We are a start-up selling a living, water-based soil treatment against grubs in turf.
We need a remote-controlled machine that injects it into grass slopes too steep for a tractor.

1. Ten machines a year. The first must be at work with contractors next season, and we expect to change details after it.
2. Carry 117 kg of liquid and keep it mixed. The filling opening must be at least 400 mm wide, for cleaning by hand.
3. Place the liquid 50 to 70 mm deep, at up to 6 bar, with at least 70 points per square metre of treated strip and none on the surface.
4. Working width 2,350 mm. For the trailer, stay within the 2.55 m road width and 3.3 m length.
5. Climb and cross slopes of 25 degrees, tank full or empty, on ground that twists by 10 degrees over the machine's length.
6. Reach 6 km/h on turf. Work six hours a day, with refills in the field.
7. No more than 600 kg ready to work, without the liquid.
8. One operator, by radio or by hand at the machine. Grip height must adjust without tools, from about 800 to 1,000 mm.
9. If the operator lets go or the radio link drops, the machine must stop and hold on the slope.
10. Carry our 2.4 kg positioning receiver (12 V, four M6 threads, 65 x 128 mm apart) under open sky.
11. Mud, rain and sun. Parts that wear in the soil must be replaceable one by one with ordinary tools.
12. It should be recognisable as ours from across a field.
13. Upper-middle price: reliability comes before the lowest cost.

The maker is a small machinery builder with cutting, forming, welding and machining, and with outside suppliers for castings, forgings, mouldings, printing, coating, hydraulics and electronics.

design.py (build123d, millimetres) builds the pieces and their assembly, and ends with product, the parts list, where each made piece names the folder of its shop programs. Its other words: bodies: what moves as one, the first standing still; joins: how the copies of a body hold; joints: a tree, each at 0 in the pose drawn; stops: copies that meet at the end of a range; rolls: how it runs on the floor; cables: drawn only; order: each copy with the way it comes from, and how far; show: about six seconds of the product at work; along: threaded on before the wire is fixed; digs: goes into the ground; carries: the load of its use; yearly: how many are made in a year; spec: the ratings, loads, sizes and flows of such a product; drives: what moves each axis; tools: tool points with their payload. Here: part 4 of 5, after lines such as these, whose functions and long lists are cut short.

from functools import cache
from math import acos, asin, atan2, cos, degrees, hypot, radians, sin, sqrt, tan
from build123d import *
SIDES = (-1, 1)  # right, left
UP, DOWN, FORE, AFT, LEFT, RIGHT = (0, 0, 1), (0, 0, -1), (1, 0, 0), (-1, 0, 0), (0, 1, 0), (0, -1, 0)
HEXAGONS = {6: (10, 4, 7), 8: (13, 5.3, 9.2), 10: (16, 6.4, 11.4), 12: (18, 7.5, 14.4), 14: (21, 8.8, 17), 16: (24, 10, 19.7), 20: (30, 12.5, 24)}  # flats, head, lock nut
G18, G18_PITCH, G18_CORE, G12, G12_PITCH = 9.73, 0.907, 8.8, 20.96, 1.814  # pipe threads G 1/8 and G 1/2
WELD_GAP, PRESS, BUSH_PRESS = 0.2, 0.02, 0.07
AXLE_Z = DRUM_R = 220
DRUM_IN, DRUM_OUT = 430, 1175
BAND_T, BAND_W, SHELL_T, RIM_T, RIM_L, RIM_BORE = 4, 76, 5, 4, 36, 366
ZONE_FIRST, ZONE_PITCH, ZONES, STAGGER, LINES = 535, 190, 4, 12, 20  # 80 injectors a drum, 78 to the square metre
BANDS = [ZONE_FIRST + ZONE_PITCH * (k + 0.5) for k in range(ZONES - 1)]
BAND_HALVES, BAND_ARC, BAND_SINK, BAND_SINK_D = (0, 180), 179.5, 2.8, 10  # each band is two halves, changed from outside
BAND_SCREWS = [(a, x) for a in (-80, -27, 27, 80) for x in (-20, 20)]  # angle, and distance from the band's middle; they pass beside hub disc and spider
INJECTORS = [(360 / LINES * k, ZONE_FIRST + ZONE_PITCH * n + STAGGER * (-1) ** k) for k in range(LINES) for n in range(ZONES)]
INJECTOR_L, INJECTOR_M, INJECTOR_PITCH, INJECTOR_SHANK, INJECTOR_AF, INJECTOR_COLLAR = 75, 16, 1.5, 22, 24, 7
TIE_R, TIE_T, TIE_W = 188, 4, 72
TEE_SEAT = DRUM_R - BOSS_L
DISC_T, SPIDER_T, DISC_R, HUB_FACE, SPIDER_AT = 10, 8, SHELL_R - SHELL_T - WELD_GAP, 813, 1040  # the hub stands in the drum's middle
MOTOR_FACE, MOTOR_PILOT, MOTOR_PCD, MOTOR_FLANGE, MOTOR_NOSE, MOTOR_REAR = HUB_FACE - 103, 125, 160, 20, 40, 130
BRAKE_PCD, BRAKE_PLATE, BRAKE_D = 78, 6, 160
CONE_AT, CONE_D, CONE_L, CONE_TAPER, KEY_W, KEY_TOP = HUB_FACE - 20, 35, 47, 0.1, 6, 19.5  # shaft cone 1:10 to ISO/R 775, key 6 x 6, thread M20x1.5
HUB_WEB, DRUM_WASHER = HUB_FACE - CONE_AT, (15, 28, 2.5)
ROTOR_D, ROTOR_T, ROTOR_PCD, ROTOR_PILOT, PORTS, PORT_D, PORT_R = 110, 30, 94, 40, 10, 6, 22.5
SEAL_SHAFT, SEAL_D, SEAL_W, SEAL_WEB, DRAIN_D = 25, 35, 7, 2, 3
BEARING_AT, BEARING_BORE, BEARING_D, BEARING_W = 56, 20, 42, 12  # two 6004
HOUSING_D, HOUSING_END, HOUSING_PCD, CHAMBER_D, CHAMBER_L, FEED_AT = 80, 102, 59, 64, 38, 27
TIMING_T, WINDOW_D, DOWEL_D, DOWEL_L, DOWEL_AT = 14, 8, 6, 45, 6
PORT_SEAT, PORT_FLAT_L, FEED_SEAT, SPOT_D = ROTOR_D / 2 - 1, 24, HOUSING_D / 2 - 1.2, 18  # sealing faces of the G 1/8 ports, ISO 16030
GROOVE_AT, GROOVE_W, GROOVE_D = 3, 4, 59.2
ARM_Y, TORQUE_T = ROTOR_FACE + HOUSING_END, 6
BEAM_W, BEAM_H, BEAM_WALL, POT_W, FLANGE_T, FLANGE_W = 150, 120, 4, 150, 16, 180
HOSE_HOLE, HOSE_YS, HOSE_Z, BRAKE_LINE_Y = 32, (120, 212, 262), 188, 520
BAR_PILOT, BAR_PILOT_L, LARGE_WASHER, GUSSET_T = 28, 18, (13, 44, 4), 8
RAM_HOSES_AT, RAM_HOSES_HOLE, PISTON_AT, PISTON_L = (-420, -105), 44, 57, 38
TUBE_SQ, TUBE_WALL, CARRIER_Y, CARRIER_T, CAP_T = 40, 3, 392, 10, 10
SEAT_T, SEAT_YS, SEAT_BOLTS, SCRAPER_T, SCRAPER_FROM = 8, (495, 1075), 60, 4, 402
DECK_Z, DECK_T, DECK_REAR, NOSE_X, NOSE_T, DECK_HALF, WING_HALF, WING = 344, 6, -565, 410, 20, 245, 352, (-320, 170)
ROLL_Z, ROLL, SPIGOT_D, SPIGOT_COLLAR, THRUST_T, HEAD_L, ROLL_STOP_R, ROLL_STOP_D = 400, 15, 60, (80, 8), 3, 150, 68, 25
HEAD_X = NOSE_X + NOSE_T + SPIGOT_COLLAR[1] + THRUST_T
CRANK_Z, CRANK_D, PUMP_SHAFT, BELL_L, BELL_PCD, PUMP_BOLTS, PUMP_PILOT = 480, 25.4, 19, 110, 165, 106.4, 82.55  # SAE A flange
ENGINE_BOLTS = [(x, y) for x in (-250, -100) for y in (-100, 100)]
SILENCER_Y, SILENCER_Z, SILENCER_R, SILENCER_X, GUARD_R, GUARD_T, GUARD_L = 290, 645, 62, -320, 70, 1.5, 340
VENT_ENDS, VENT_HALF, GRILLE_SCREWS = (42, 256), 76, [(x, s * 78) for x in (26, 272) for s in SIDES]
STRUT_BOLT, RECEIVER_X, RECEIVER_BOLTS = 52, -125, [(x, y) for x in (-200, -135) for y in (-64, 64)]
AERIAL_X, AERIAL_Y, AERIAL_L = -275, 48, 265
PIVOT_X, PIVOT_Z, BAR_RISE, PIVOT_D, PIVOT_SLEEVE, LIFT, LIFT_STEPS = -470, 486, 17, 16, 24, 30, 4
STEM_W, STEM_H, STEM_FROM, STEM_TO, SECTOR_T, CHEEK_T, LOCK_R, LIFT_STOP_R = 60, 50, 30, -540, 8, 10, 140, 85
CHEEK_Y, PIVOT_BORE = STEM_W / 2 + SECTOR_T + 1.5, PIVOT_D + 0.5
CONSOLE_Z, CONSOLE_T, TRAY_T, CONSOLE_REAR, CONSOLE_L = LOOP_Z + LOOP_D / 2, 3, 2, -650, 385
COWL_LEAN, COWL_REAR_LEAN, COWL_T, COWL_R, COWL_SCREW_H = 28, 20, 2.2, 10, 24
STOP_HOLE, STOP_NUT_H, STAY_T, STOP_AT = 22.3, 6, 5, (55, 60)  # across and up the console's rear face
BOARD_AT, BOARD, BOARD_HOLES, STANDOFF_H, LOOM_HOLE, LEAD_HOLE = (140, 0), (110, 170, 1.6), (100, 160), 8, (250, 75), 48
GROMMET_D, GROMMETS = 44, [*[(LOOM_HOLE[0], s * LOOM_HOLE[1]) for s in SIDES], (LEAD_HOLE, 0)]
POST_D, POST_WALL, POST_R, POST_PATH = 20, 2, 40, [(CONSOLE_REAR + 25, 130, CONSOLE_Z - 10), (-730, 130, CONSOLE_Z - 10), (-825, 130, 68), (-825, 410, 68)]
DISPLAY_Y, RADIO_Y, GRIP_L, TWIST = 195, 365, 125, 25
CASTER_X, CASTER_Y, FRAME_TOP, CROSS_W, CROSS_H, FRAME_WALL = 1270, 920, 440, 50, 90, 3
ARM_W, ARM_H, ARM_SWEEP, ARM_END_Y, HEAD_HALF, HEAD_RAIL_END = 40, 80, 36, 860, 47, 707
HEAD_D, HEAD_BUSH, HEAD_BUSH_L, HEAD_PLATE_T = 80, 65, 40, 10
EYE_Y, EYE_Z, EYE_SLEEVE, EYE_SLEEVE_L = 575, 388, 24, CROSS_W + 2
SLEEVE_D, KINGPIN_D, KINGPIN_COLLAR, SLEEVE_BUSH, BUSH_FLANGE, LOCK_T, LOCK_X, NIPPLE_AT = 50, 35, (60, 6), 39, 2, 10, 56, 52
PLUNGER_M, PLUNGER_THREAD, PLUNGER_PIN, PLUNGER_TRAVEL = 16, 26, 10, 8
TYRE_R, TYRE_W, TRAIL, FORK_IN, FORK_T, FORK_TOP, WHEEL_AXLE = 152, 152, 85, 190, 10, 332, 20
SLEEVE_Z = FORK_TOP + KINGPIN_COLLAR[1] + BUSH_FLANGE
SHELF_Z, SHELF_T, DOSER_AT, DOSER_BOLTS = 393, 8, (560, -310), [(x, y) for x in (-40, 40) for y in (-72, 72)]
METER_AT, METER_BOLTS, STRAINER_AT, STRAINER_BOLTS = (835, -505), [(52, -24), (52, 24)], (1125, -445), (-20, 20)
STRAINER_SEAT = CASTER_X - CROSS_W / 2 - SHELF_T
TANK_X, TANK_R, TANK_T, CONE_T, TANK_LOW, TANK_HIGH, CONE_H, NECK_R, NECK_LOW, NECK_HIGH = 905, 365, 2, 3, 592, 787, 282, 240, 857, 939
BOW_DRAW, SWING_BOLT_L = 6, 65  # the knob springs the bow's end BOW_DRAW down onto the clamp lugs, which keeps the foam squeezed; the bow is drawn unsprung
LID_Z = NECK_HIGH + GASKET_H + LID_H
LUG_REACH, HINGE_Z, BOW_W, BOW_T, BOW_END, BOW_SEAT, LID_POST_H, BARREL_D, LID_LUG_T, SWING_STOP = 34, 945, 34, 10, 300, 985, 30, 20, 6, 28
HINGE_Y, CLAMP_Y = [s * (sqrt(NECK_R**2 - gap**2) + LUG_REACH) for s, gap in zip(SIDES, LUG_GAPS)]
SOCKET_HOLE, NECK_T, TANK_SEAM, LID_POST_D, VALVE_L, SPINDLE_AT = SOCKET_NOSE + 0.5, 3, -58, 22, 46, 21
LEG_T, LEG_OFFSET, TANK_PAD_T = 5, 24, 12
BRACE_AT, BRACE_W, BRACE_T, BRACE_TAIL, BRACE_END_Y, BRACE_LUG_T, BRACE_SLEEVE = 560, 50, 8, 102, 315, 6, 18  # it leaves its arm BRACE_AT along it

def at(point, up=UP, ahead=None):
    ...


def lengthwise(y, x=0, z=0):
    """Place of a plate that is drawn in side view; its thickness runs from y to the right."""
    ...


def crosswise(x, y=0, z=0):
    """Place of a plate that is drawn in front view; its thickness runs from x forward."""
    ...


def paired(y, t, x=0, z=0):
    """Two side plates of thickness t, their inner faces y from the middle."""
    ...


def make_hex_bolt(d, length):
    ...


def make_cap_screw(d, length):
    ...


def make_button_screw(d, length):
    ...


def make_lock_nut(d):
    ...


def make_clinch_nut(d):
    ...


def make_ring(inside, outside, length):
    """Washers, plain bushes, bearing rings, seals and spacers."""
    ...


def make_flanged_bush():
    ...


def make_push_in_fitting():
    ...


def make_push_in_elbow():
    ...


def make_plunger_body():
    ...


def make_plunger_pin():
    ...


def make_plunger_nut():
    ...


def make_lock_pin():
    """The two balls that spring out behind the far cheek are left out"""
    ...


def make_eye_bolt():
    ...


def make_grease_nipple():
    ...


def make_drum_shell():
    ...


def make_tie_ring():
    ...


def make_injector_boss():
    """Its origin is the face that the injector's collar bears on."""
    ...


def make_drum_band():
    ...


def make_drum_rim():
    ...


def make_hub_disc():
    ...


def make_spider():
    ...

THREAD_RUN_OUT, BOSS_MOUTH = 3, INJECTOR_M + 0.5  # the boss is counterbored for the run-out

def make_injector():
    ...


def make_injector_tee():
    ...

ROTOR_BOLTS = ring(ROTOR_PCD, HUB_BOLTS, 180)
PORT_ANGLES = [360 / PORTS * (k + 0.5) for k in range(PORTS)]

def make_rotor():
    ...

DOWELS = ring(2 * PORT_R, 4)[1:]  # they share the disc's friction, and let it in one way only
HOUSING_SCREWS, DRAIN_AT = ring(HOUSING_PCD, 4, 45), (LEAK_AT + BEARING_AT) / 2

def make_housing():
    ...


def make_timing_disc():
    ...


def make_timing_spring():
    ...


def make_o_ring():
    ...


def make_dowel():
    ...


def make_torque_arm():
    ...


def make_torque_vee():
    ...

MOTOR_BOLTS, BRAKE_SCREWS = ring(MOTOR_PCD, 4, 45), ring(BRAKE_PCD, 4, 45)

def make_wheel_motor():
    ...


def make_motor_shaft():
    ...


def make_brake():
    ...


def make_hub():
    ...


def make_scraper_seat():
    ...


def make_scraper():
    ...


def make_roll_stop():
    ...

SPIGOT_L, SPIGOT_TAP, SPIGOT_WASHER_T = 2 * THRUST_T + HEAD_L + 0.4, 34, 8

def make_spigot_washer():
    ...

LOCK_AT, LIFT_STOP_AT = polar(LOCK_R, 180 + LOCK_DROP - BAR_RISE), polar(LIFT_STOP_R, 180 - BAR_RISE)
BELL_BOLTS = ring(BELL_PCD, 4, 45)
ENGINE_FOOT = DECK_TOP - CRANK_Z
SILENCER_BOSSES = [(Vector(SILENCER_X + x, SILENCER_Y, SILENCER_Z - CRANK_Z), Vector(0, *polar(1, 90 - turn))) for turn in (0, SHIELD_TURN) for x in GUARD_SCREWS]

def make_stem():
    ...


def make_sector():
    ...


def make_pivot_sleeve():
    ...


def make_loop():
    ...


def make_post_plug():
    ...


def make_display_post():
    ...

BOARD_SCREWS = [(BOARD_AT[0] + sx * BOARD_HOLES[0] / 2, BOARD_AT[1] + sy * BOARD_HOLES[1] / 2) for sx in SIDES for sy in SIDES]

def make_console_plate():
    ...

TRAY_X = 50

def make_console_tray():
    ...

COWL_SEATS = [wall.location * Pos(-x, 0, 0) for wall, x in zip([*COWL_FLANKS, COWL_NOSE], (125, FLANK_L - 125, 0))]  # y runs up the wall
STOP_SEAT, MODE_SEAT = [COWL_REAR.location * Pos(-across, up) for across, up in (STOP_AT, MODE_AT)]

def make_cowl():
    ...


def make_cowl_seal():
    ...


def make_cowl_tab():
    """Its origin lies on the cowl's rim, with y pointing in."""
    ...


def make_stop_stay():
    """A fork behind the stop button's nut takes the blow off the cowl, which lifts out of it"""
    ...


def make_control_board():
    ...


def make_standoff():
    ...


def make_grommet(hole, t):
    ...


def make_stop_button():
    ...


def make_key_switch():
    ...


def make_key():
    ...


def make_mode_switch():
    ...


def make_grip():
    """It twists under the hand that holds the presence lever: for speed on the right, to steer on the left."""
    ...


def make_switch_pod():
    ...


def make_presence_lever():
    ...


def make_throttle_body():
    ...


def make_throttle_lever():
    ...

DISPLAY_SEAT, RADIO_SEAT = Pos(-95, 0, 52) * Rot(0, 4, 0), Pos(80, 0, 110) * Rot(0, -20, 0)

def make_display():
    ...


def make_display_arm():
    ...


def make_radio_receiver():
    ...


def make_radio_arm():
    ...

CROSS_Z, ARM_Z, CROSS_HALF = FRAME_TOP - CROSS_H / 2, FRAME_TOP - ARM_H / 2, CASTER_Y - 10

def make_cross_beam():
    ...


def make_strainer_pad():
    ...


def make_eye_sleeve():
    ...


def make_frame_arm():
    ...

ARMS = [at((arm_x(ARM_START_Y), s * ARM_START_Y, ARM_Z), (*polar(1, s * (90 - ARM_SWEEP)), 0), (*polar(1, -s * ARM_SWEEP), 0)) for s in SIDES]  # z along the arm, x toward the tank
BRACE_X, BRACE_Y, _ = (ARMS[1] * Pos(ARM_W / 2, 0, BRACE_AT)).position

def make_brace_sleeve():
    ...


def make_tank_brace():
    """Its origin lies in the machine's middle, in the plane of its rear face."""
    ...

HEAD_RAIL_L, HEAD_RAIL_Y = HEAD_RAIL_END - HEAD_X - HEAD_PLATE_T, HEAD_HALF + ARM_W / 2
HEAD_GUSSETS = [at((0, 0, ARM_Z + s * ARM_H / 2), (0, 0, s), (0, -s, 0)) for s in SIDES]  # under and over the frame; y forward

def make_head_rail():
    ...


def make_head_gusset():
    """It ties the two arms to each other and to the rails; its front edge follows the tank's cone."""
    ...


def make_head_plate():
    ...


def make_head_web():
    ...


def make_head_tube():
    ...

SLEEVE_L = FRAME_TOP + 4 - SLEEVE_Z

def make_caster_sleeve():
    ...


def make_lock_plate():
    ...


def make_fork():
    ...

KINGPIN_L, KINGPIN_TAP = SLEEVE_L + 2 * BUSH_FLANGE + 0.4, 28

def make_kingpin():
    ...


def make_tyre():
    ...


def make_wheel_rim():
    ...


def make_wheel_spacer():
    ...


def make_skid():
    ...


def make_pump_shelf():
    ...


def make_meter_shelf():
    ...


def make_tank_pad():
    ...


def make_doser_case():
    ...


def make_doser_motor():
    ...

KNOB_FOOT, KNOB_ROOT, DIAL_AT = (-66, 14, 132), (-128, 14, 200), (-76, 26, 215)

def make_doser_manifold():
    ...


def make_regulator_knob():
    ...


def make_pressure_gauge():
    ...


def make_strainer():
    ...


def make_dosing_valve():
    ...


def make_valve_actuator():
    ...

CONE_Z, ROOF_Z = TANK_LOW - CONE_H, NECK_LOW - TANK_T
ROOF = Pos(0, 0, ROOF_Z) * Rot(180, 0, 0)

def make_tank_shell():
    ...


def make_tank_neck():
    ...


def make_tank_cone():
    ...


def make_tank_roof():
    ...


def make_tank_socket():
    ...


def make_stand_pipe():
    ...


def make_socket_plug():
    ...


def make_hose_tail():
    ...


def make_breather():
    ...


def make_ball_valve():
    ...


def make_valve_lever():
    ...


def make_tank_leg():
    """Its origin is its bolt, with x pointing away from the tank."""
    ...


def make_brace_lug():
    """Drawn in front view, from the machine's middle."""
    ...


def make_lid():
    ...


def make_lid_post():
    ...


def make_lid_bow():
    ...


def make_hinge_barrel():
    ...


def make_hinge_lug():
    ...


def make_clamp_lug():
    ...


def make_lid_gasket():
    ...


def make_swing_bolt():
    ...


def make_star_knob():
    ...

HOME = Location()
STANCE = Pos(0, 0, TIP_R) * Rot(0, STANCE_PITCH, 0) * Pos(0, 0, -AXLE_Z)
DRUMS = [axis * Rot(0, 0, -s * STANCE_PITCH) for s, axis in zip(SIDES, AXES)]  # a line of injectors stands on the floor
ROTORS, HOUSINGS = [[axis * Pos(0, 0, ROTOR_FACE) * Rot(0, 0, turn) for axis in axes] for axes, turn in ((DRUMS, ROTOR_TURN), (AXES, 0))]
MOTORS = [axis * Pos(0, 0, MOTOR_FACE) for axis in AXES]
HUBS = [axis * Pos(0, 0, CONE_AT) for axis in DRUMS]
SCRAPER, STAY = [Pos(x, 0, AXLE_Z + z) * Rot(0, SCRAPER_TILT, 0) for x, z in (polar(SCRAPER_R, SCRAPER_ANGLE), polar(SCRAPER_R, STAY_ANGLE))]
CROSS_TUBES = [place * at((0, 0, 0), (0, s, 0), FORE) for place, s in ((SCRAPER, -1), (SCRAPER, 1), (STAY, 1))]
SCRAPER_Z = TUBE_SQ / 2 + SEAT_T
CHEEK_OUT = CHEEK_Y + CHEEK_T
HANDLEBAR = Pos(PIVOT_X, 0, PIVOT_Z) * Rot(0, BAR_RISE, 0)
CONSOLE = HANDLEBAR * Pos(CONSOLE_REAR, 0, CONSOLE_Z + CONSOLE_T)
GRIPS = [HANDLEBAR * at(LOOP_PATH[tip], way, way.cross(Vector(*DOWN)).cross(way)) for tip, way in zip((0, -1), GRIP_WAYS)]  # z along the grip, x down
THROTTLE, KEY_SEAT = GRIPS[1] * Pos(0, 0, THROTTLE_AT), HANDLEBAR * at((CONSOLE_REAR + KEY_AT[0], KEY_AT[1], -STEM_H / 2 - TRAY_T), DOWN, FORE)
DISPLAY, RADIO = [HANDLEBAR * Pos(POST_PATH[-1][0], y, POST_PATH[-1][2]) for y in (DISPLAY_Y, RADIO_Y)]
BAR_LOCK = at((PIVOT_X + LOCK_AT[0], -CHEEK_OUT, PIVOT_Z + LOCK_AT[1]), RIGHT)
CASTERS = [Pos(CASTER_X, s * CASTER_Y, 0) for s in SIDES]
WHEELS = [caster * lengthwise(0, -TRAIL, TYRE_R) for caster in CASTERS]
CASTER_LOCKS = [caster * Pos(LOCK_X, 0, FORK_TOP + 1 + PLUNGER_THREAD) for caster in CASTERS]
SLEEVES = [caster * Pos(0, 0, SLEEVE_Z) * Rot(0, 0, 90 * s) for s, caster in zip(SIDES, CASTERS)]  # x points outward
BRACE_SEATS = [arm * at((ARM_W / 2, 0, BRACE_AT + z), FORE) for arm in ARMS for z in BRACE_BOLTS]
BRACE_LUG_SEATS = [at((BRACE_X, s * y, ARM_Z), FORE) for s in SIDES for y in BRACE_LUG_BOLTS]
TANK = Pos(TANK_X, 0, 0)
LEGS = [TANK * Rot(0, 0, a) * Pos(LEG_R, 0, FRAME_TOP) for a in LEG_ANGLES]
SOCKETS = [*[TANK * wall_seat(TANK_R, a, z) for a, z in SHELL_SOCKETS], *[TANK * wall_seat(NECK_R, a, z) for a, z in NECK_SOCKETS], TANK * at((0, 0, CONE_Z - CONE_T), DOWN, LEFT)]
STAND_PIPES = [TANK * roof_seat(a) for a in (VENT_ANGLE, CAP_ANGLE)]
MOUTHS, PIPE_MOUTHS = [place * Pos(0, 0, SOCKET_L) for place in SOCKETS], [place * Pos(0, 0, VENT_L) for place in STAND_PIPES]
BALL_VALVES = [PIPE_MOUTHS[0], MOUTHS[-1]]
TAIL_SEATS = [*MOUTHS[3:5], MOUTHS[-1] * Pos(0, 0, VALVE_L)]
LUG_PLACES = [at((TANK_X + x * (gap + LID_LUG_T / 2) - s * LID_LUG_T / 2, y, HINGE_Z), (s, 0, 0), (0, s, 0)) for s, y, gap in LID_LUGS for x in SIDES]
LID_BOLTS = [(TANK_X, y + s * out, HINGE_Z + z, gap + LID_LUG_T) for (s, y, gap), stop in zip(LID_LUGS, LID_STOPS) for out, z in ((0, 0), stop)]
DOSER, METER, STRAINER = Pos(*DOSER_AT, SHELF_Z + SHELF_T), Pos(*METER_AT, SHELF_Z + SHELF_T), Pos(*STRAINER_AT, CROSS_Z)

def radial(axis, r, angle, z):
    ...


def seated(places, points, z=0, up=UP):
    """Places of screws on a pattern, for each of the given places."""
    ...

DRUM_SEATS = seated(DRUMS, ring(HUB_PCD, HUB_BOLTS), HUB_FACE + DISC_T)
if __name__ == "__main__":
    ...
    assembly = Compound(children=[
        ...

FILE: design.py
        *[SCRAPER * Pos(0, s * y, TUBE_SQ / 2) * make_scraper_seat() for s in SIDES for y in SEAT_YS],  # Scraper seat
        SCRAPER * Pos(0, 0, SCRAPER_Z + SCRAPER_T) * Rot(180, 0, 0) * make_scraper(),  # Scraper-1
        SCRAPER * Pos(0, 0, SCRAPER_Z) * make_scraper(),  # Scraper-2
        *[SCRAPER * Pos(x * SEAT_BOLTS / 2, s * y, SCRAPER_Z + SCRAPER_T) * make_hex_bolt(8, 12) for s in SIDES for y in SEAT_YS for x in SIDES],  # Scraper bolt
        lengthwise(-ARM_Y, 0, AXLE_Z) * make_torque_arm(),  # Torque arm-1
        lengthwise(ARM_Y + TORQUE_T, 0, AXLE_Z) * make_torque_vee(),  # Torque vee-1
        *[place * Pos(0, 0, ARM_Y + TORQUE_T) * make_hex_bolt(10, 16) for place in CROSS_TUBES],  # Arm bolt
        *[place * make_wheel_motor() for place in MOTORS],  # Wheel motor
        *[place * make_motor_shaft() for place in HUBS],  # Motor shaft
        *[place * make_cap_screw(12, 35) for place in seated(MOTORS, MOTOR_BOLTS, MOTOR_FLANGE)],  # Motor screw
        *[place * Pos(0, 0, MOTOR_NOSE) * make_brake() for place in MOTORS],  # Brake
        *[place * make_cap_screw(8, 20) for place in seated(MOTORS, BRAKE_SCREWS, MOTOR_NOSE + BRAKE_PLATE)],  # Brake screw
        *[place * make_hub() for place in HUBS],  # Hub
        *[place * Pos(0, 0, CONE_L) * make_ring(21, 60, 4) for place in HUBS],  # Hub washer
        *[place * Pos(0, 0, CONE_L + 4) * make_lock_nut(20) for place in HUBS],  # Hub nut
        *[place * make_ring(*DRUM_WASHER) for place in DRUM_SEATS],  # Drum washer
        *[place * Pos(0, 0, DRUM_WASHER[2]) * make_hex_bolt(14, 30) for place in DRUM_SEATS],  # Drum bolt
        *[axis * Pos(0, 0, DRUM_IN) * make_drum_shell() for axis in DRUMS],  # Drum shell
        *[axis * Pos(0, 0, y - BAND_W / 2) * Rot(0, 0, half) * make_drum_band() for axis in DRUMS for y in BANDS for half in BAND_HALVES],  # Drum band
        *[radial(axis, DRUM_R - BAND_SINK, a + half, y + x) * make_button_screw(5, 8) for axis in DRUMS for y in BANDS for half in BAND_HALVES for a, x in BAND_SCREWS],  # Band screw
        *[axis * Pos(0, 0, DRUM_OUT - RIM_T) * Rot(180, 0, 0) * make_drum_rim() for axis in DRUMS],  # Drum rim
        *[axis * Pos(0, 0, HUB_FACE) * make_hub_disc() for axis in DRUMS],  # Hub disc
        *[axis * Pos(0, 0, SPIDER_AT) * make_spider() for axis in DRUMS],  # Spider
        *[axis * Pos(0, 0, ZONE_FIRST + ZONE_PITCH * n - TIE_W / 2) * make_tie_ring() for axis in DRUMS for n in range(ZONES)],  # Tie ring
        *[radial(axis, DRUM_R, a, y) * make_injector_boss() for axis in DRUMS for a, y in INJECTORS],  # Injector boss
        *[radial(axis, DRUM_R, a, y) * make_injector() for axis in DRUMS for a, y in INJECTORS],  # Injector
        *[radial(axis, TEE_SEAT, a, y) * make_injector_tee() for axis in DRUMS for a, y in INJECTORS],  # Injector tee
        *[place * make_rotor() for place in ROTORS],  # Rotor
        *[place * make_cap_screw(6, 40) for place in seated(ROTORS, ROTOR_BOLTS)],  # Rotor screw
        *[radial(place, PORT_SEAT, a, -ROTOR_T / 2) * make_push_in_fitting() for place in ROTORS for a in PORT_ANGLES],  # Port fitting
        *[place * make_housing() for place in HOUSINGS],  # Distributor housing
        *[radial(place, FEED_SEAT, 180, FEED_AT) * make_push_in_elbow() for place in HOUSINGS],  # Feed fitting
        *[place * make_timing_disc() for place in HOUSINGS],  # Timing disc
        *[place * Pos(0, 0, GROOVE_AT + GROOVE_W / 2) * make_o_ring() for place in HOUSINGS],  # O-ring
        *[place * Pos(0, 0, TIMING_T) * make_timing_spring() for place in HOUSINGS],  # Timing spring
        *[place * make_dowel() for place in seated(HOUSINGS, DOWELS, DOWEL_AT)],  # Dowel
        *[place * Pos(0, 0, CHAMBER_L) * make_ring(SEAL_SHAFT, SEAL_D, SEAL_W) for place in HOUSINGS],  # Shaft seal
        *[place * Pos(0, 0, BEARING_AT + k * BEARING_W) * make_ring(27.1, BEARING_D, BEARING_W) for place in HOUSINGS for k in range(2)],  # Bearing outer
        *[place * Pos(0, 0, BEARING_AT + k * BEARING_W) * make_ring(BEARING_BORE, 27, BEARING_W) for place in ROTORS for k in range(2)],  # Bearing inner
        *[place * Pos(0, 0, BEARING_AT + 2 * BEARING_W) * make_ring(8.4, 24, 2) for place in ROTORS],  # Rotor washer
        *[place * Pos(0, 0, BEARING_AT + 2 * BEARING_W + 2) * make_cap_screw(8, 16) for place in ROTORS],  # Rotor end screw
        *[place * make_button_screw(6, 16) for place in seated(HOUSINGS, HOUSING_SCREWS, HOUSING_END + TORQUE_T)],  # Housing screw
        HANDLEBAR * crosswise(0) * make_stem(),  # Stem-1
        *[HANDLEBAR * place * make_sector() for place in paired(STEM_W / 2, SECTOR_T)],  # Sector
        HANDLEBAR * make_loop(),  # Loop-1
        HANDLEBAR * make_display_post(),  # Display post-1
        HANDLEBAR * at(POST_PATH[-1], LEFT) * make_post_plug(),  # Post plug-1
        CONSOLE * Pos(0, 0, -CONSOLE_T) * make_console_plate(),  # Console plate-1
        HANDLEBAR * Pos(CONSOLE_REAR + TRAY_X, 0, 0) * make_console_tray(),  # Console tray-1
        *[CONSOLE * at(seat.position, UP, seat.x_axis.direction) * make_cowl_tab() for seat in COWL_SEATS],  # Cowl tab
        *[CONSOLE * seat * at((0, COWL_SCREW_H, -COWL_T - CONSOLE_T), DOWN) * make_clinch_nut(5) for seat in COWL_SEATS],  # Tab nut
        CONSOLE * at((0, STOP_AT[0], 0), UP, RIGHT) * make_stop_stay(),  # Stop stay-1
        CONSOLE * make_cowl_seal(),  # Cowl seal-1
        CONSOLE * make_cowl(),  # Cowl-1
        *[CONSOLE * seat * Pos(0, COWL_SCREW_H) * make_button_screw(5, 8) for seat in COWL_SEATS],  # Cowl screw
        CONSOLE * STOP_SEAT * make_stop_button(),  # Stop button-1
        CONSOLE * STOP_SEAT * Pos(0, 0, -COWL_T - STOP_NUT_H) * make_ring(22, 30, STOP_NUT_H),  # Stop button nut-1
        CONSOLE * MODE_SEAT * make_mode_switch(),  # Mode switch-1
        CONSOLE * MODE_SEAT * Pos(0, 0, -COWL_T - 3) * make_ring(12, 17, 3),  # Mode switch nut-1
        KEY_SEAT * make_key_switch(),  # Key switch-1
        KEY_SEAT * Pos(0, 0, -TRAY_T - 4) * make_ring(19, 26, 4),  # Key switch nut-1
        KEY_SEAT * make_key(),  # Key-1
        THROTTLE * make_throttle_body(),  # Throttle body-1
        THROTTLE * make_throttle_lever(),  # Throttle lever-1
        *[place * make_grommet(GROMMET_D, CONSOLE_T) for place in seated([CONSOLE], GROMMETS)],  # Grommet
        *[place * make_standoff() for place in seated([CONSOLE], BOARD_SCREWS)],  # Standoff
        CONSOLE * Pos(*BOARD_AT, STANDOFF_H) * make_control_board(),  # Control board-1
        *[place * make_button_screw(3, 6) for place in seated([CONSOLE], BOARD_SCREWS, STANDOFF_H + BOARD[2])],  # Board screw
        *[place * make_grip() for place in GRIPS],  # Grip
        *[place * Pos(0, 0, -GRIP_L) * make_switch_pod() for place in GRIPS],  # Switch pod
        *[place * Pos(0, 0, -GRIP_L) * make_presence_lever() for place in GRIPS],  # Presence lever
        DISPLAY * DISPLAY_SEAT * make_display(),  # Display-1
        DISPLAY * make_display_arm(),  # Display arm-1
        RADIO * RADIO_SEAT * make_radio_receiver(),  # Radio receiver-1
        RADIO * make_radio_arm(),  # Radio arm-1
        lengthwise(CHEEK_Y, PIVOT_X, PIVOT_Z) * make_pivot_sleeve(),  # Pivot sleeve-1
        *[place * make_ring(PIVOT_SLEEVE + 0.5, 42, 1) for place in paired(CHEEK_Y - 1, 1, PIVOT_X, PIVOT_Z)],  # Pivot washer
        at((PIVOT_X, -CHEEK_OUT, PIVOT_Z), RIGHT) * make_hex_bolt(PIVOT_D, 120),  # Pivot bolt-1
        at((PIVOT_X, CHEEK_OUT, PIVOT_Z), LEFT) * make_lock_nut(PIVOT_D),  # Pivot nut-1
        at((PIVOT_X + LIFT_STOP_AT[0], CHEEK_OUT, PIVOT_Z + LIFT_STOP_AT[1]), LEFT) * make_hex_bolt(10, 16),  # Lift stop-1
        BAR_LOCK * make_lock_pin(),  # Lock pin-1
        *[place * make_plunger_body() for place in CASTER_LOCKS],  # Plunger body
        *[place * Pos(0, 0, PLUNGER_TRAVEL) * make_plunger_pin() for place in CASTER_LOCKS],  # Plunger pin
        *[place * Pos(LOCK_X, 0, SLEEVE_Z + LOCK_T) * make_plunger_nut() for place in CASTERS],  # Plunger nut
        lengthwise(0, CASTER_X, CROSS_Z) * make_cross_beam(),  # Cross beam-1
        crosswise(STRAINER_SEAT, STRAINER_AT[1], CROSS_Z) * make_strainer_pad(),  # Strainer pad-1
        *[place * make_frame_arm() for place in ARMS],  # Frame arm
        *[place * Pos(0, 0, -ARM_W) * make_brace_sleeve() for place in BRACE_SEATS],  # Brace sleeve
        *[at((BRACE_X, 0, ARM_Z), (0, 0, s), FORE) * make_tank_brace() for s in SIDES],  # Tank brace
        *[place * Pos(0, 0, BRACE_T) * make_hex_bolt(10, 30) for place in BRACE_SEATS + BRACE_LUG_SEATS],  # Brace bolt
        *[place * at((0, 0, -BRACE_LUG_T), DOWN) * make_lock_nut(10) for place in BRACE_LUG_SEATS],  # Brace nut
        *[at((HEAD_X + HEAD_PLATE_T, s * HEAD_RAIL_Y, ARM_Z), FORE, (0, s, 0)) * make_head_rail() for s in SIDES],  # Head rail
        *[place * make_head_gusset() for place in HEAD_GUSSETS],  # Head gusset
        crosswise(HEAD_X, 0, ROLL_Z) * make_head_plate(),  # Head plate-1
        crosswise(HEAD_X + HEAD_L - 2 * HEAD_PLATE_T, 0, ROLL_Z) * make_head_web(),  # Head web-1
        crosswise(HEAD_X, 0, ROLL_Z) * make_head_tube(),  # Head tube-1
        *[crosswise(HEAD_X + x, 0, ROLL_Z) * make_ring(SPIGOT_D + 0.02, HEAD_BUSH + BUSH_PRESS, HEAD_BUSH_L) for x in (1, HEAD_L - HEAD_BUSH_L - 1)],  # Head bush
        *[crosswise(HEAD_X - THRUST_T + x, 0, ROLL_Z) * make_ring(SPIGOT_D + 1, HEAD_D, THRUST_T) for x in (0, SPIGOT_L - THRUST_T)],  # Thrust washer
        crosswise(HEAD_X - THRUST_T + SPIGOT_L, 0, ROLL_Z) * make_spigot_washer(),  # Spigot washer-1
        crosswise(HEAD_X - THRUST_T + SPIGOT_L + SPIGOT_WASHER_T, 0, ROLL_Z) * make_hex_bolt(16, 35),  # Spigot bolt-1
        crosswise(NOSE_X + NOSE_T, 0, ROLL_Z + ROLL_STOP_R) * make_roll_stop(),  # Roll stop-1
        HOME * make_skid(),  # Skid-1
        Pos(0, 0, SHELF_Z) * make_pump_shelf(),  # Pump shelf-1
        Pos(0, 0, SHELF_Z) * make_meter_shelf(),  # Meter shelf-1
        *[place * make_tank_pad() for place in LEGS],  # Tank pad
        *[crosswise(CASTER_X - EYE_SLEEVE_L / 2, s * EYE_Y, EYE_Z) * make_eye_sleeve() for s in SIDES],  # Eye sleeve
        *[crosswise(CASTER_X + EYE_SLEEVE_L / 2, s * EYE_Y, EYE_Z) * Rot(0, 0, 90) * make_eye_bolt() for s in SIDES],  # Eye bolt
        *[place * make_caster_sleeve() for place in SLEEVES],  # Caster sleeve
        *[radial(place, SLEEVE_D / 2, 0, NIPPLE_AT) * make_grease_nipple() for place in SLEEVES],  # Grease nipple
        *[place * Pos(0, 0, SLEEVE_Z) * make_lock_plate() for place in CASTERS],  # Lock plate
        *[place * at((0, 0, z), up) * make_flanged_bush() for z, up in ((SLEEVE_Z, DOWN), (SLEEVE_Z + SLEEVE_L, UP)) for place in CASTERS],  # Caster bush
        *[place * Pos(0, 0, FORK_TOP) * make_fork() for place in CASTERS],  # Fork
        *[place * Pos(0, 0, SLEEVE_Z - BUSH_FLANGE) * make_kingpin() for place in CASTERS],  # Kingpin
        *[place * Pos(0, 0, SLEEVE_Z - BUSH_FLANGE + KINGPIN_L) * make_ring(*LARGE_WASHER) for place in CASTERS],  # Kingpin washer
        *[place * Pos(0, 0, SLEEVE_Z - BUSH_FLANGE + KINGPIN_L + LARGE_WASHER[2]) * make_hex_bolt(12, 25) for place in CASTERS],  # Kingpin bolt
        *[place * make_tyre() for place in WHEELS],  # Tyre
        *[place * make_wheel_rim() for place in WHEELS],  # Wheel rim
        *[place * make_wheel_spacer() for place in WHEELS],  # Wheel spacer
        *[place * Pos(0, 0, FORK_IN / 2 + FORK_T) * make_hex_bolt(WHEEL_AXLE, 240) for place in WHEELS],  # Wheel bolt
        *[place * at((0, 0, -FORK_IN / 2 - FORK_T), DOWN) * make_lock_nut(WHEEL_AXLE) for place in WHEELS],  # Wheel nut
        TANK * Pos(0, 0, TANK_LOW) * make_tank_shell(),  # Tank shell-1
        TANK * Pos(0, 0, CONE_Z) * make_tank_cone(),  # Tank cone-1
        TANK * ROOF * make_tank_roof(),  # Tank roof-1
        TANK * Pos(0, 0, NECK_LOW) * make_tank_neck(),  # Tank neck-1
        *[place * Pos(0, 0, TANK_PAD_T) * make_tank_leg() for place in LEGS],  # Tank leg
        *[place * Pos(0, 0, TANK_PAD_T + LEG_T) * make_hex_bolt(10, 16) for place in LEGS],  # Leg bolt
        *[at((BRACE_X - BRACE_LUG_T * (s > 0), 0, 0), (s, 0, 0), (0, s, 0)) * make_brace_lug() for s in SIDES],  # Brace lug
        *[place * make_tank_socket() for place in SOCKETS],  # Tank socket
        *[place * make_stand_pipe() for place in STAND_PIPES],  # Stand pipe
        *[place * make_socket_plug() for place in MOUTHS[:3]],  # Socket plug
        *[place * make_hose_tail() for place in TAIL_SEATS],  # Hose tail
        PIPE_MOUTHS[1] * make_breather(),  # Breather-1
        *[place * make_ball_valve() for place in BALL_VALVES],  # Ball valve
        *[place * make_valve_lever() for place in BALL_VALVES],  # Valve lever
        *[place * make_hinge_lug() for place in LUG_PLACES[:2]],  # Hinge lug
        *[place * make_clamp_lug() for place in LUG_PLACES[2:]],  # Clamp lug
        *[at((x + half, y, z), FORE) * make_hex_bolt(10, 60) for x, y, z, half in LID_BOLTS[:2]],  # Hinge bolt
        *[at((x + half, y, z), FORE) * make_hex_bolt(10, 40) for x, y, z, half in LID_BOLTS[2:]],  # Clamp bolt
        *[at((x - half, y, z), AFT) * make_lock_nut(10) for x, y, z, half in LID_BOLTS],  # Lug nut
        TANK * Pos(0, 0, LID_Z) * Rot(180, 0, 0) * make_lid(),  # Lid-1
        TANK * Pos(0, 0, NECK_HIGH) * make_lid_gasket(),  # Lid gasket-1
        TANK * Pos(0, 0, LID_Z + TANK_T) * make_lid_post(),  # Lid post-1
        TANK * make_lid_bow(),  # Lid bow-1
        crosswise(TANK_X, HINGE_Y, HINGE_Z) * make_hinge_barrel(),  # Hinge barrel-1
        Pos(TANK_X, CLAMP_Y, HINGE_Z) * make_swing_bolt(),  # Swing bolt-1
        Pos(TANK_X, CLAMP_Y, BOW_SEAT + BOW_T) * make_star_knob(),  # Star knob-1
        DOSER * make_doser_case(),  # Liquid pump-1
        DOSER * make_doser_motor(),  # Liquid pump motor-1
        DOSER * make_doser_manifold(),  # Liquid manifold-1
        DOSER * at(KNOB_ROOT, Vector(KNOB_ROOT) - Vector(KNOB_FOOT)) * make_regulator_knob(),  # Regulator knob-1
        DOSER * make_pressure_gauge(),  # Pressure gauge-1
        *[place * make_hex_bolt(8, 16) for place in seated([DOSER], DOSER_BOLTS, 8)],  # Liquid pump bolt
        METER * make_dosing_valve(),  # Dosing valve-1
        METER * make_valve_actuator(),  # Valve actuator-1
        *[place * make_cap_screw(6, 12) for place in seated([METER], METER_BOLTS, 6)],  # Valve screw
        STRAINER * make_strainer(),  # Strainer-1
        *[at((STRAINER_SEAT - 6, STRAINER_AT[1] + y, CROSS_Z), AFT) * make_cap_screw(6, 12) for y in STRAINER_BOLTS],  # Strainer screw
    ])
    assembly.move(STANCE)

# ---------------------------------------------------------------- product

STEEL, STAINLESS, ALUMINIUM = "structural steel S355", "stainless steel 304", "aluminium 5052-H32"
BLACK, ORANGE, BRIGHT = "#1b1b1d paint", "#e8632a plastic", "stainless steel"


def made(material, finish, *names, **more):
    return {name: {"folder": name.lower().replace(" ", "_"), "material": material, "finish": finish, **more} for name in names}


def standard(size, *names):
    return {name: {"bought": size} for name in names}


def stainless(size, *names):
    return {name: {"bought": size, "material": "stainless steel A2", "finish": BRIGHT} for name in names}


def unit(description, material, finish, grams, *threads):
    return {"bought": description, "material": material, "finish": finish, "grams": grams, **({"threads": list(threads)} if threads else {})}


def tapped(d, pitch, start, end):
    return {"male": False, "d": d, "pitch": pitch, "from": list(start), "to": list(end)}


def stud(d, pitch, z0, z1):
    return {"male": True, "d": d, "pitch": pitch, "from": [0, 0, z0], "to": [0, 0, z1]}


ENGINE_NAME = "V-twin petrol motor 570 cc, 13.2 kW at 3600 rpm, keyed shaft 25.4 mm, starter with relay, ignition relay, 20 A generator, silencer"
PUMPS_NAME = "tandem variable piston pump 2 x 11 cc, spring centred, 12 V proportional control, with charge pump, case drain and 6 cc gear pump, SAE A"
MOTOR_NAME = "orbital hydraulic wheel motor 315 cc, 200 bar, taper roller bearings, check valves and high-pressure shaft seal (no drain line), speed pickup, keyed cone shaft 35 mm 1:10"
RAM_NAME = "hydraulic cylinder 40/25 x 350 with load-holding valve and position transducer 0.5 to 4.5 V, eye ends for 20 mm pins, 180 bar"
RECEIVER_NAME = "GNSS receiver 12 V with correction radio"
WHEEL_NAME = "pneumatic wheel 12 x 6.00-6 (305 x 152), ribbed, 8-ply, with two sealed ball bearings and spacers, bore 20, 350 kg at 10 km/h"
DOSER_NAME = "diaphragm pump 20 l/min with oil motor, damper, gauge, regulator 0.2 to 0.6 MPa and sealed 0.7 MPa relief valve"
METER_NAME = "proportional dosing valve 12 V 6 W, shut without current, with flow meter, bypass and two outlets"
PLUNGER_NAME = "index plunger M16x1.5, pin 10, travel 8, with lever and rest position"
POD_NAME = "self-centring twist grip 0.5 to 4.5 V with presence lever (forced-break contact), thumb rocker and 27 mm clamp"
KEY_NAME, THROTTLE_NAME = "key switch OFF-ON-START 30 A for a 19.3 mm hole, sealed", "throttle and choke lever with friction hub, Bowden cable and 27 mm clamp"
MODE_NAME = "sealed toggle switch for a 12.3 mm hole, changeover, 6 A"
DISPLAY_NAME, RADIO_NAME = "guidance display 7 inch, 12 V, CAN, with ball arm and 20 mm clamp", "radio control receiver 12 V, CAN, with fail-safe stop relay, ball arm and 20 mm clamp"
STOP_NAME, VALVE_NAME = "latching mushroom emergency stop switch for a 22.3 mm hole, 2 NC, 10 A", "ball valve G1/2, male and female, stainless, with lever"

PIECES = {
    **made(STEEL, BLACK, "Deck", "Deck rail", "Bar ear", "Nose plate", "Cheek", "Deck lug", "Axle lug", "Axle beam", "Motor pot", "Motor flange", "Guide pad", "Pad gusset", "Scraper carrier right", "Scraper carrier left",
           "Mast side", "Mast head", "Stem", "Sector", "Loop", "Display post", "Console plate", "Console tray", "Cowl tab", "Battery tray", "Battery strap", "Spigot", "Roll stop", "Stop stay", "Tail skid"),
    **made(STEEL, "#3a3c40 paint", "Hood cheek right", "Hood cheek left", "Hood top"),
    **made(STEEL, BLACK, "Hood grille"),
    **made(STEEL, "zinc steel", "Spigot washer"),
    **made(STAINLESS, BRIGHT, "Scraper tube", "Tube cap", "Scraper seat", "Torque arm", "Torque vee", "Rotor", "Distributor housing", "Silencer guard", "Heat shield", "Strainer pad",
           "Skid", "Pump shelf", "Meter shelf", "Tank pad", "Caster sleeve", "Lock plate", "Fork", "Kingpin", "Tank shell", "Tank cone", "Tank roof", "Tank neck",
           "Tank leg", "Tank brace", "Brace lug", "Brace sleeve", "Tank socket", "Stand pipe", "Eye sleeve", "Pivot sleeve", "Hinge lug", "Clamp lug", "Lid", "Lid post", "Lid bow", "Hinge barrel"),

    **made(ALUMINIUM, "aluminium", "Drum shell", "Drum band", "Drum rim", "Tie ring", "Hub disc", "Spider", "Oil shell rear", "Oil shell front", "Oil end rear", "Oil end front", "Oil baffle", "Oil back", "Oil foot",
           "Filter pad", "Gauge pad"),
    **made("aluminium 6061-T6", "aluminium", "Guide block", "Injector boss"),
    **made("hardened shaft steel", "chrome", "Guide bar"),
    **made("steel C45", "zinc steel", "Hub"),
    **made("wear steel 450 HB", "#4c4d52 paint", "Scraper"),
    **made("stainless steel 420", BRIGHT, "Injector", threads=[stud(INJECTOR_M, INJECTOR_PITCH, -INJECTOR_SHANK, -THREAD_RUN_OUT)]),
    **made("PTFE", "white plastic", "Timing disc"),
    **made(STAINLESS, BRIGHT, "Timing spring"),
    **made("ASA", ORANGE, "Cowl", "Hood panel"),
    **made("PA12", "#e8632a paint", "Fender right", "Fender left"),
    **made("PA12", "#26272a plastic", "Horn right", "Horn left"),
    **made("FR4", "green", "Control board"),
    **made("stainless steel 2205", BRIGHT, "Cross beam", "Frame arm", "Head rail", "Head plate", "Head web", "Head tube", "Head gusset"),  # duplex, yield 450
    "Engine": unit(ENGINE_NAME, "aluminium", "#55565a paint", 32500, *[tapped(8, 1.25, (0, y, z), (-20, y, z)) for y, z in BELL_BOLTS],
                   *[tapped(10, 1.5, (x, y, ENGINE_FOOT), (x, y, ENGINE_FOOT + 26)) for x, y in ENGINE_BOLTS]),
    "Engine shroud": unit(ENGINE_NAME, "plastic", "black plastic", 2500),
    "Air cleaner": unit(ENGINE_NAME, "plastic", "#2a2b2e plastic", 1200),
    "Silencer": unit(ENGINE_NAME, "stainless steel", "#6b625c paint", 4200,
                     *[tapped(6, 1, centre + out * GUARD_R, centre + out * (GUARD_R - 14)) for centre, out in SILENCER_BOSSES]),
    "Crankshaft": unit(ENGINE_NAME, "steel", "steel", 450),
    "Coupling": unit("flexible jaw coupling, size 28, keyed bores 25.4 and 19 mm, 95 N m", "steel", "blackened steel", 1300),
    "Bell housing": unit("bell housing for SAE A pump, with 146 mm pilot and 165 mm bolt circle for the engine", "aluminium", "aluminium", 1600,
                         *[tapped(10, 1.5, (s * PUMP_BOLTS / 2, 0, BELL_L), (s * PUMP_BOLTS / 2, 0, BELL_L - 18)) for s in SIDES]),
    "Drive pumps": unit(PUMPS_NAME, "cast iron", "black paint", 17500),
    "Pump shaft": unit(PUMPS_NAME, "steel", "steel", 200),
    "Valve block": unit("open-centre valve block with four 12 V 16 W solenoids, 3 l/min flow control, 180 bar relief, brake valve on charge pressure and hand release", "aluminium", "aluminium", 3600),
    "Oil cooler": unit("oil cooler 214 x 176 x 45, 85 W/K, with 1.5 bar bypass, thermostat and fan 12 V 48 W", "aluminium", "black paint", 3400, *[tapped(6, 1, (x, y, 0), (x, y, -14)) for x, y in GRILLE_SCREWS]),
    "Tilt sensor": unit("two-axis inclinometer 12 V, CAN, sealed", "plastic", "black plastic", 120),
    "Ram barrel": unit(RAM_NAME, "steel", "black paint", 4400),
    "Ram rod": unit(RAM_NAME, "steel, hard chromed", "chrome", 2300),
    "Wheel motor": unit(MOTOR_NAME, "cast iron", "black paint", 13300, *[tapped(8, 1.25, (x, y, MOTOR_NOSE), (x, y, MOTOR_NOSE - 16)) for x, y in BRAKE_SCREWS]),
    "Motor shaft": unit(MOTOR_NAME, "steel", "steel", 1000, stud(20, 1.5, CONE_L, CONE_L + 30)),
    "Hub nut": unit("lock nut ISO10512 M20x1.5", "steel", "zinc steel", 70, tapped(20, 1.5, (0, 0, 0), (0, 0, HEXAGONS[20][2]))),
    "Brake": unit("shoe brake 160 x 32, spring applied, released by oil pressure, 700 N m", "steel", "zinc steel", 2600),
    "Filler": unit("weld-in filler neck 44 mm with vented cap", "aluminium", "aluminium", 120),
    "Oil spigot": unit("weld-in hose spigot 19 mm", "aluminium", "aluminium", 15),
    "Return filter": unit("tank-top return filter 40 l/min with clogging gauge and flange gasket", "aluminium", "aluminium", 800),
    "Sight glass": unit("oil level gauge 254 mm", "aluminium", "#c9c9b0 plastic", 220),
    "Banjo bolt": unit("banjo bolt M10x1 x 35 with sealing rings", "steel", "zinc steel", 25, stud(10, 1, -35, 0)),
    "Fuel tank": unit("fuel tank 7.5 l with feet, filler neck, sealed cap and roll-over vent valve", "HDPE", "black plastic", 1500),
    "Battery": unit("lead battery 12 V 20 Ah", "plastic", "black plastic", 6000),
    "Terminal boot": unit("insulating boot for a battery terminal", "rubber", "black rubber", 4),
    "Main fuse": unit("sealed blade fuse holder with 25 A fuse", "plastic", "black plastic", 45),
    "Receiver base": unit(RECEIVER_NAME, "plastic", "#3c7a24 plastic", 2000, *[tapped(6, 1, (x - RECEIVER_X, y, 0), (x - RECEIVER_X, y, 14)) for x, y in RECEIVER_BOLTS],
                          *[tapped(6, 1, (AERIAL_X - RECEIVER_X, s * AERIAL_Y, 108), (AERIAL_X - RECEIVER_X, s * AERIAL_Y, 98)) for s in SIDES]),
    "Receiver dome": unit(RECEIVER_NAME, "plastic", "#f5dc3c plastic", 400),
    "Aerial": unit("rod aerial 265 mm, M6 stud", "plastic", "black plastic", 70, stud(6, 1, -8, 0)),
    "Injector tee": unit("swivel push-in tee G1/8 with check valve and orifice, 8 mm tube, 10 bar", "brass", "nickel", 32, stud(G18, G18_PITCH, 0, 6)),
    "Port fitting": unit("push-in fitting G1/8, 8 mm tube, straight, 10 bar", "brass", "nickel", 16, stud(G18, G18_PITCH, -6, 0)),
    "Feed fitting": unit("push-in elbow G1/8, 8 mm tube, swivelling, 10 bar", "brass", "nickel", 24, stud(G18, G18_PITCH, -6, 0)),
    "Shaft seal": unit("shaft seal 25 x 35 x 7, FKM, 10 bar", "rubber FKM", "black rubber", 6),
    "O-ring": {"bought": "ORING 59x3", "material": "rubber FKM"},
    "Guide bush": unit("wrapped composite bush 35 x 39 x 40", "steel with bronze and PTFE lining", "tin-plated steel", 70),
    "Wiper": unit("wiper seal 35 x 42 x 4, steel cased", "rubber NBR", "black rubber", 5),
    "Head bush": unit("wrapped composite bush 60 x 65 x 40", "steel with bronze and PTFE lining", "tin-plated steel", 150),
    "Thrust washer": unit("bronze thrust washer 61 x 80 x 3", "bronze", "bronze", 55),
    "Caster bush": unit("flanged plain bush 35 x 39 x 26, flange 47, plastic", "filled pa6", "dark grey plastic", 10),
    "Grease nipple": unit("grease nipple DIN71412 A M6, stainless", "stainless steel", BRIGHT, 3, stud(6, 1, -4.5, 0)),
    **dict.fromkeys(("Horn washer", "Panel washer", "Fender washer"), unit("large washer 6.4 x 18 x 1.6", "steel", "blackened steel", 3)),
    "Hub washer": unit("large washer 21 x 60 x 4, hardened, 300 HV", "steel", "zinc steel", 78),  # ISO 7093-1
    "Rotor washer": unit("large washer 8.4 x 24 x 2, stainless", "stainless steel", BRIGHT, 6),
    **dict.fromkeys(("Kingpin washer", "Bar washer"), unit("large washer 13 x 44 x 4, stainless", "stainless steel", BRIGHT, 44)),
    "Tyre": unit(WHEEL_NAME, "rubber", "black rubber", 3400),
    "Wheel rim": unit(WHEEL_NAME, "steel", "#c8c9c6 paint", 1600),
    "Wheel spacer": unit(WHEEL_NAME, "steel", "zinc steel", 600),
    "Plunger body": unit(PLUNGER_NAME, "stainless steel", BRIGHT, 38, stud(PLUNGER_M, 1.5, -PLUNGER_THREAD, 0)),
    "Plunger pin": unit(PLUNGER_NAME, "stainless steel", BRIGHT, 38),
    "Plunger nut": unit("thin lock nut DIN439 M16x1.5, stainless", "stainless steel", BRIGHT, 18, tapped(PLUNGER_M, 1.5, (0, 0, 0), (0, 0, 8))),
    "Lock pin": unit("ball lock pin 16 x 100, T handle, stainless, 110 kN double shear", "stainless steel", "black plastic", 228),
    "Eye bolt": unit("lashing eye DIN580 M12, stainless A2", "stainless steel", BRIGHT, 180, stud(12, 1.75, -20, 0)),
    "Grip": unit(POD_NAME, "plastic", "black rubber", 90),
    "Switch pod": unit(POD_NAME, "plastic", "black plastic", 220),
    "Presence lever": unit(POD_NAME, "plastic", "red plastic", 30),
    "Display": unit(DISPLAY_NAME, "plastic", "#8a8072 plastic", 1200),
    "Display arm": unit(DISPLAY_NAME, "aluminium", "black paint", 350),
    "Radio receiver": unit(RADIO_NAME, "plastic", "#26272a plastic", 900),
    "Radio arm": unit(RADIO_NAME, "aluminium", "black paint", 350),
    "Stop button": unit(STOP_NAME, "pa6", "red plastic", 56, stud(22, 1.5, -13, -0.5)),
    "Stop button nut": unit(STOP_NAME, "pa6", "grey plastic", 4, tapped(22, 1.5, (0, 0, 0), (0, 0, STOP_NUT_H))),
    "Key switch": unit(KEY_NAME, "zinc", "nickel", 90, stud(19, 1, -12, -0.5)),
    "Key switch nut": unit(KEY_NAME, "brass", "nickel", 8, tapped(19, 1, (0, 0, 0), (0, 0, 4))),
    "Key": unit(KEY_NAME, "brass", "red plastic", 15),
    "Mode switch": unit(MODE_NAME, "plastic", "black rubber", 22, stud(12, 0.75, -10, -0.5)),
    "Mode switch nut": unit(MODE_NAME, "brass", "nickel", 3, tapped(12, 0.75, (0, 0, 0), (0, 0, 3))),
    "Throttle body": unit(THROTTLE_NAME, "plastic", "black plastic", 60),
    "Throttle lever": unit(THROTTLE_NAME, "plastic", "black plastic", 20),
    "Cowl seal": unit("self-adhesive closed-cell foam strip 6 x 3, 1.5 m", "EPDM foam", "black rubber", 5),
    "Post plug": unit("ribbed end plug for tube 20 x 2", "LDPE", "black plastic", 3),
    "Grommet": unit(f"split sealing grommet for several cables, {GROMMET_D} mm hole, IP65", "rubber NBR", "black rubber", 14),  # its pierced membrane is left out
    **{name: unit(f"split cable grommet for a {hole} mm hole in {t} mm sheet", "rubber NBR", "black rubber", grams)
       for name, hole, t, grams in (("Deck grommet", RAM_HOSES_HOLE, DECK_T, 10), ("Beam grommet", HOSE_HOLE, BEAM_WALL, 6))},
    "Pivot washer": unit("plastic thrust washer 24.5 x 42 x 1", "filled pa6", "dark grey plastic", 1),
    "Standoff": unit("hexagon standoff M3 x 8, male and female", "brass", "nickel", 2, stud(3, 0.5, -5, 0), tapped(3, 0.5, (0, 0, STANDOFF_H), (0, 0, 1.5))),
    "Socket plug": unit("screw plug G1/2, stainless", "stainless steel", BRIGHT, 55, stud(G12, G12_PITCH, -11, 0)),
    "Hose tail": unit("hose tail G1/2 x 16, stainless", "stainless steel", BRIGHT, 50, stud(G12, G12_PITCH, -11, 0)),
    "Breather": unit("tank breather G1/2 with non-return valve, stainless", "stainless steel", BRIGHT, 220, stud(G12, G12_PITCH, -11, 0)),  # on a steep slope it lies under the liquid: it lets air in and nothing out
    "Ball valve": unit(VALVE_NAME, "stainless steel", BRIGHT, 180, stud(G12, G12_PITCH, -11, 0), tapped(G12, G12_PITCH, (0, 0, VALVE_L), (0, 0, VALVE_L - 12))),
    "Valve lever": unit(VALVE_NAME, "steel", "red plastic", 40),
    "Lid gasket": unit("foam edge seal, endless 480, with steel clip for 3 mm sheet", "EPDM foam", "#cfd0cc rubber", 150),
    "Swing bolt": unit(f"swing bolt DIN444 M10 x {SWING_BOLT_L}, stainless", "stainless steel", BRIGHT, 52, stud(10, 1.5, SWING_BOLT_L - 26, SWING_BOLT_L)),
    "Star knob": unit("star knob 63, M10 threaded bush", "pa6, glass-filled", "black plastic", 60, tapped(10, 1.5, (0, 0, 0), (0, 0, 26))),
    "Liquid pump": unit(DOSER_NAME, "aluminium", "aluminium", 4200),
    "Liquid pump motor": unit(DOSER_NAME, "cast iron", "black paint", 3400),
    "Liquid manifold": unit(DOSER_NAME, "plastic", "black plastic", 1100),
    "Regulator knob": unit(DOSER_NAME, "plastic", "#b5303a plastic", 60),
    "Pressure gauge": unit(DOSER_NAME, "stainless steel", "black plastic", 70),
    "Dosing valve": unit(METER_NAME, "plastic", "black plastic", 700),
    "Valve actuator": unit(METER_NAME, "plastic", "#a9aca6 plastic", 650),
    "Strainer": unit("suction strainer G1, 50 mesh, with bracket", "plastic", "black plastic", 750),
    **standard("BEARING 6004", "Bearing outer", "Bearing inner"),
    **stainless("ISO2338 6x45", "Dowel"),
    **standard("ISO4017 M6x10", "Deck bolt"),
    **standard("ISO4017 M6x12", "Oil tank bolt", "Strut bolt", "Fuse bolt"),
    **standard("ISO4017 M6x16", "Unit bolt", "Receiver bolt"),
    **standard("ISO4017 M8x12", "Mast bolt"),
    **stainless("ISO4017 M8x12", "Scraper bolt"),
    **stainless("ISO4017 M8x16", "Liquid pump bolt"),
    **standard("ISO4017 M10x16", "Lift stop"),
    **stainless("ISO4017 M10x16", "Arm bolt", "Leg bolt"),
    **standard("ISO4017 M10x25", "Engine bolt"),
    **stainless("ISO4017 M10x30", "Brace bolt"),
    **stainless("ISO4017 M10x40", "Clamp bolt"),
    **stainless("ISO4017 M10x60", "Hinge bolt"),
    **stainless("ISO4017 M12x25", "Kingpin bolt", "Bar bolt"),
    **standard("ISO4017 M14x30", "Drum bolt"),
    **standard("ISO7089 M14", "Drum washer"),
    **standard("ISO4017 M16x35", "Spigot bolt"),
    **standard("ISO4017 M16x120", "Pivot bolt"),
    **standard("ISO4017 M20x75", "Ram bolt"),
    **standard("ISO4017 M20x240", "Wheel bolt"),
    **standard("ISO4762 M5x20", "Filter screw"),
    **stainless("ISO4762 M6x12", "Valve screw", "Strainer screw"),
    **stainless("ISO4762 M6x40", "Rotor screw"),
    **stainless("ISO4762 M8x16", "Rotor end screw"),
    **standard("ISO4762 M8x20", "Brake screw"),
    **standard("ISO4762 M8x25", "Bell screw"),
    **standard("ISO4762 M8x45", "Block screw"),
    **standard("ISO4762 M10x30", "Pump screw"),
    **standard("ISO4762 M12x35", "Motor screw"),
    **standard("ISO7380 M3x6", "Board screw"),
    **standard("ISO7380 M5x8", "Cowl screw"),
    **stainless("ISO7380 M5x8", "Band screw"),
    **stainless("ISO7380 M6x12", "Guard screw", "Panel screw"),
    **stainless("ISO7380 M6x16", "Housing screw", "Fender screw", "Grille screw"),
    **standard("ISO7380 M6x25", "Horn screw"),
    **standard("CLINCH M5", "Tab nut"),
    **standard("CLINCH M6", "Clinch nut"),
    **stainless("ISO7040 M10", "Lug nut", "Brace nut"),
    **standard("ISO7040 M16", "Pivot nut"),
    **standard("ISO7040 M20", "Ram nut", "Wheel nut"),
}


def copies(name, *numbers):
    return [f"{name}-{n}" for n in numbers]


def share(counts, k=0):
    """The k-th share of each kind of piece, where a share has so many copies."""
    return [f"{name}-{k * count + n + 1}" for name, count in counts.items() for n in range(count)]


def each(count, *names):
    return dict.fromkeys(names, count)


def one(*names):
    return share(each(1, *names))


def way(place, local=UP):
    """A direction of a place, seen from outside it."""
    return (place * Pos(local)).position - place.position


def spot(point):
    return [round(v, 3) for v in (STANCE * Pos(point)).position]


def aim(direction):
    return [round(v, 6) for v in way(STANCE, direction)]


SIDE_NAMES, LEVER_NAMES = ("right", "left"), ("vent lever", "outlet lever")
BODIES = {
    "carriage": share({**each(1, "Axle beam", "Ram rod", "Ram bolt", "Ram nut", "Scraper carrier right", "Scraper carrier left", "Torque arm", "Torque vee"),
                       **each(2, "Motor pot", "Motor flange", "Guide pad", "Pad gusset", "Axle lug", "Scraper", "Wheel motor", "Brake", "Distributor housing", "Feed fitting", "Timing disc", "O-ring", "Timing spring", "Shaft seal"), "Dowel": 2 * len(DOWELS),
                       **each(3, "Scraper tube", "Tube cap", "Arm bolt"), **each(4, "Guide block", "Guide bush", "Scraper seat", "Bearing outer"),
                       **each(8, "Block screw", "Scraper bolt", "Motor screw", "Brake screw", "Housing screw", "Beam grommet", "Wiper")}),
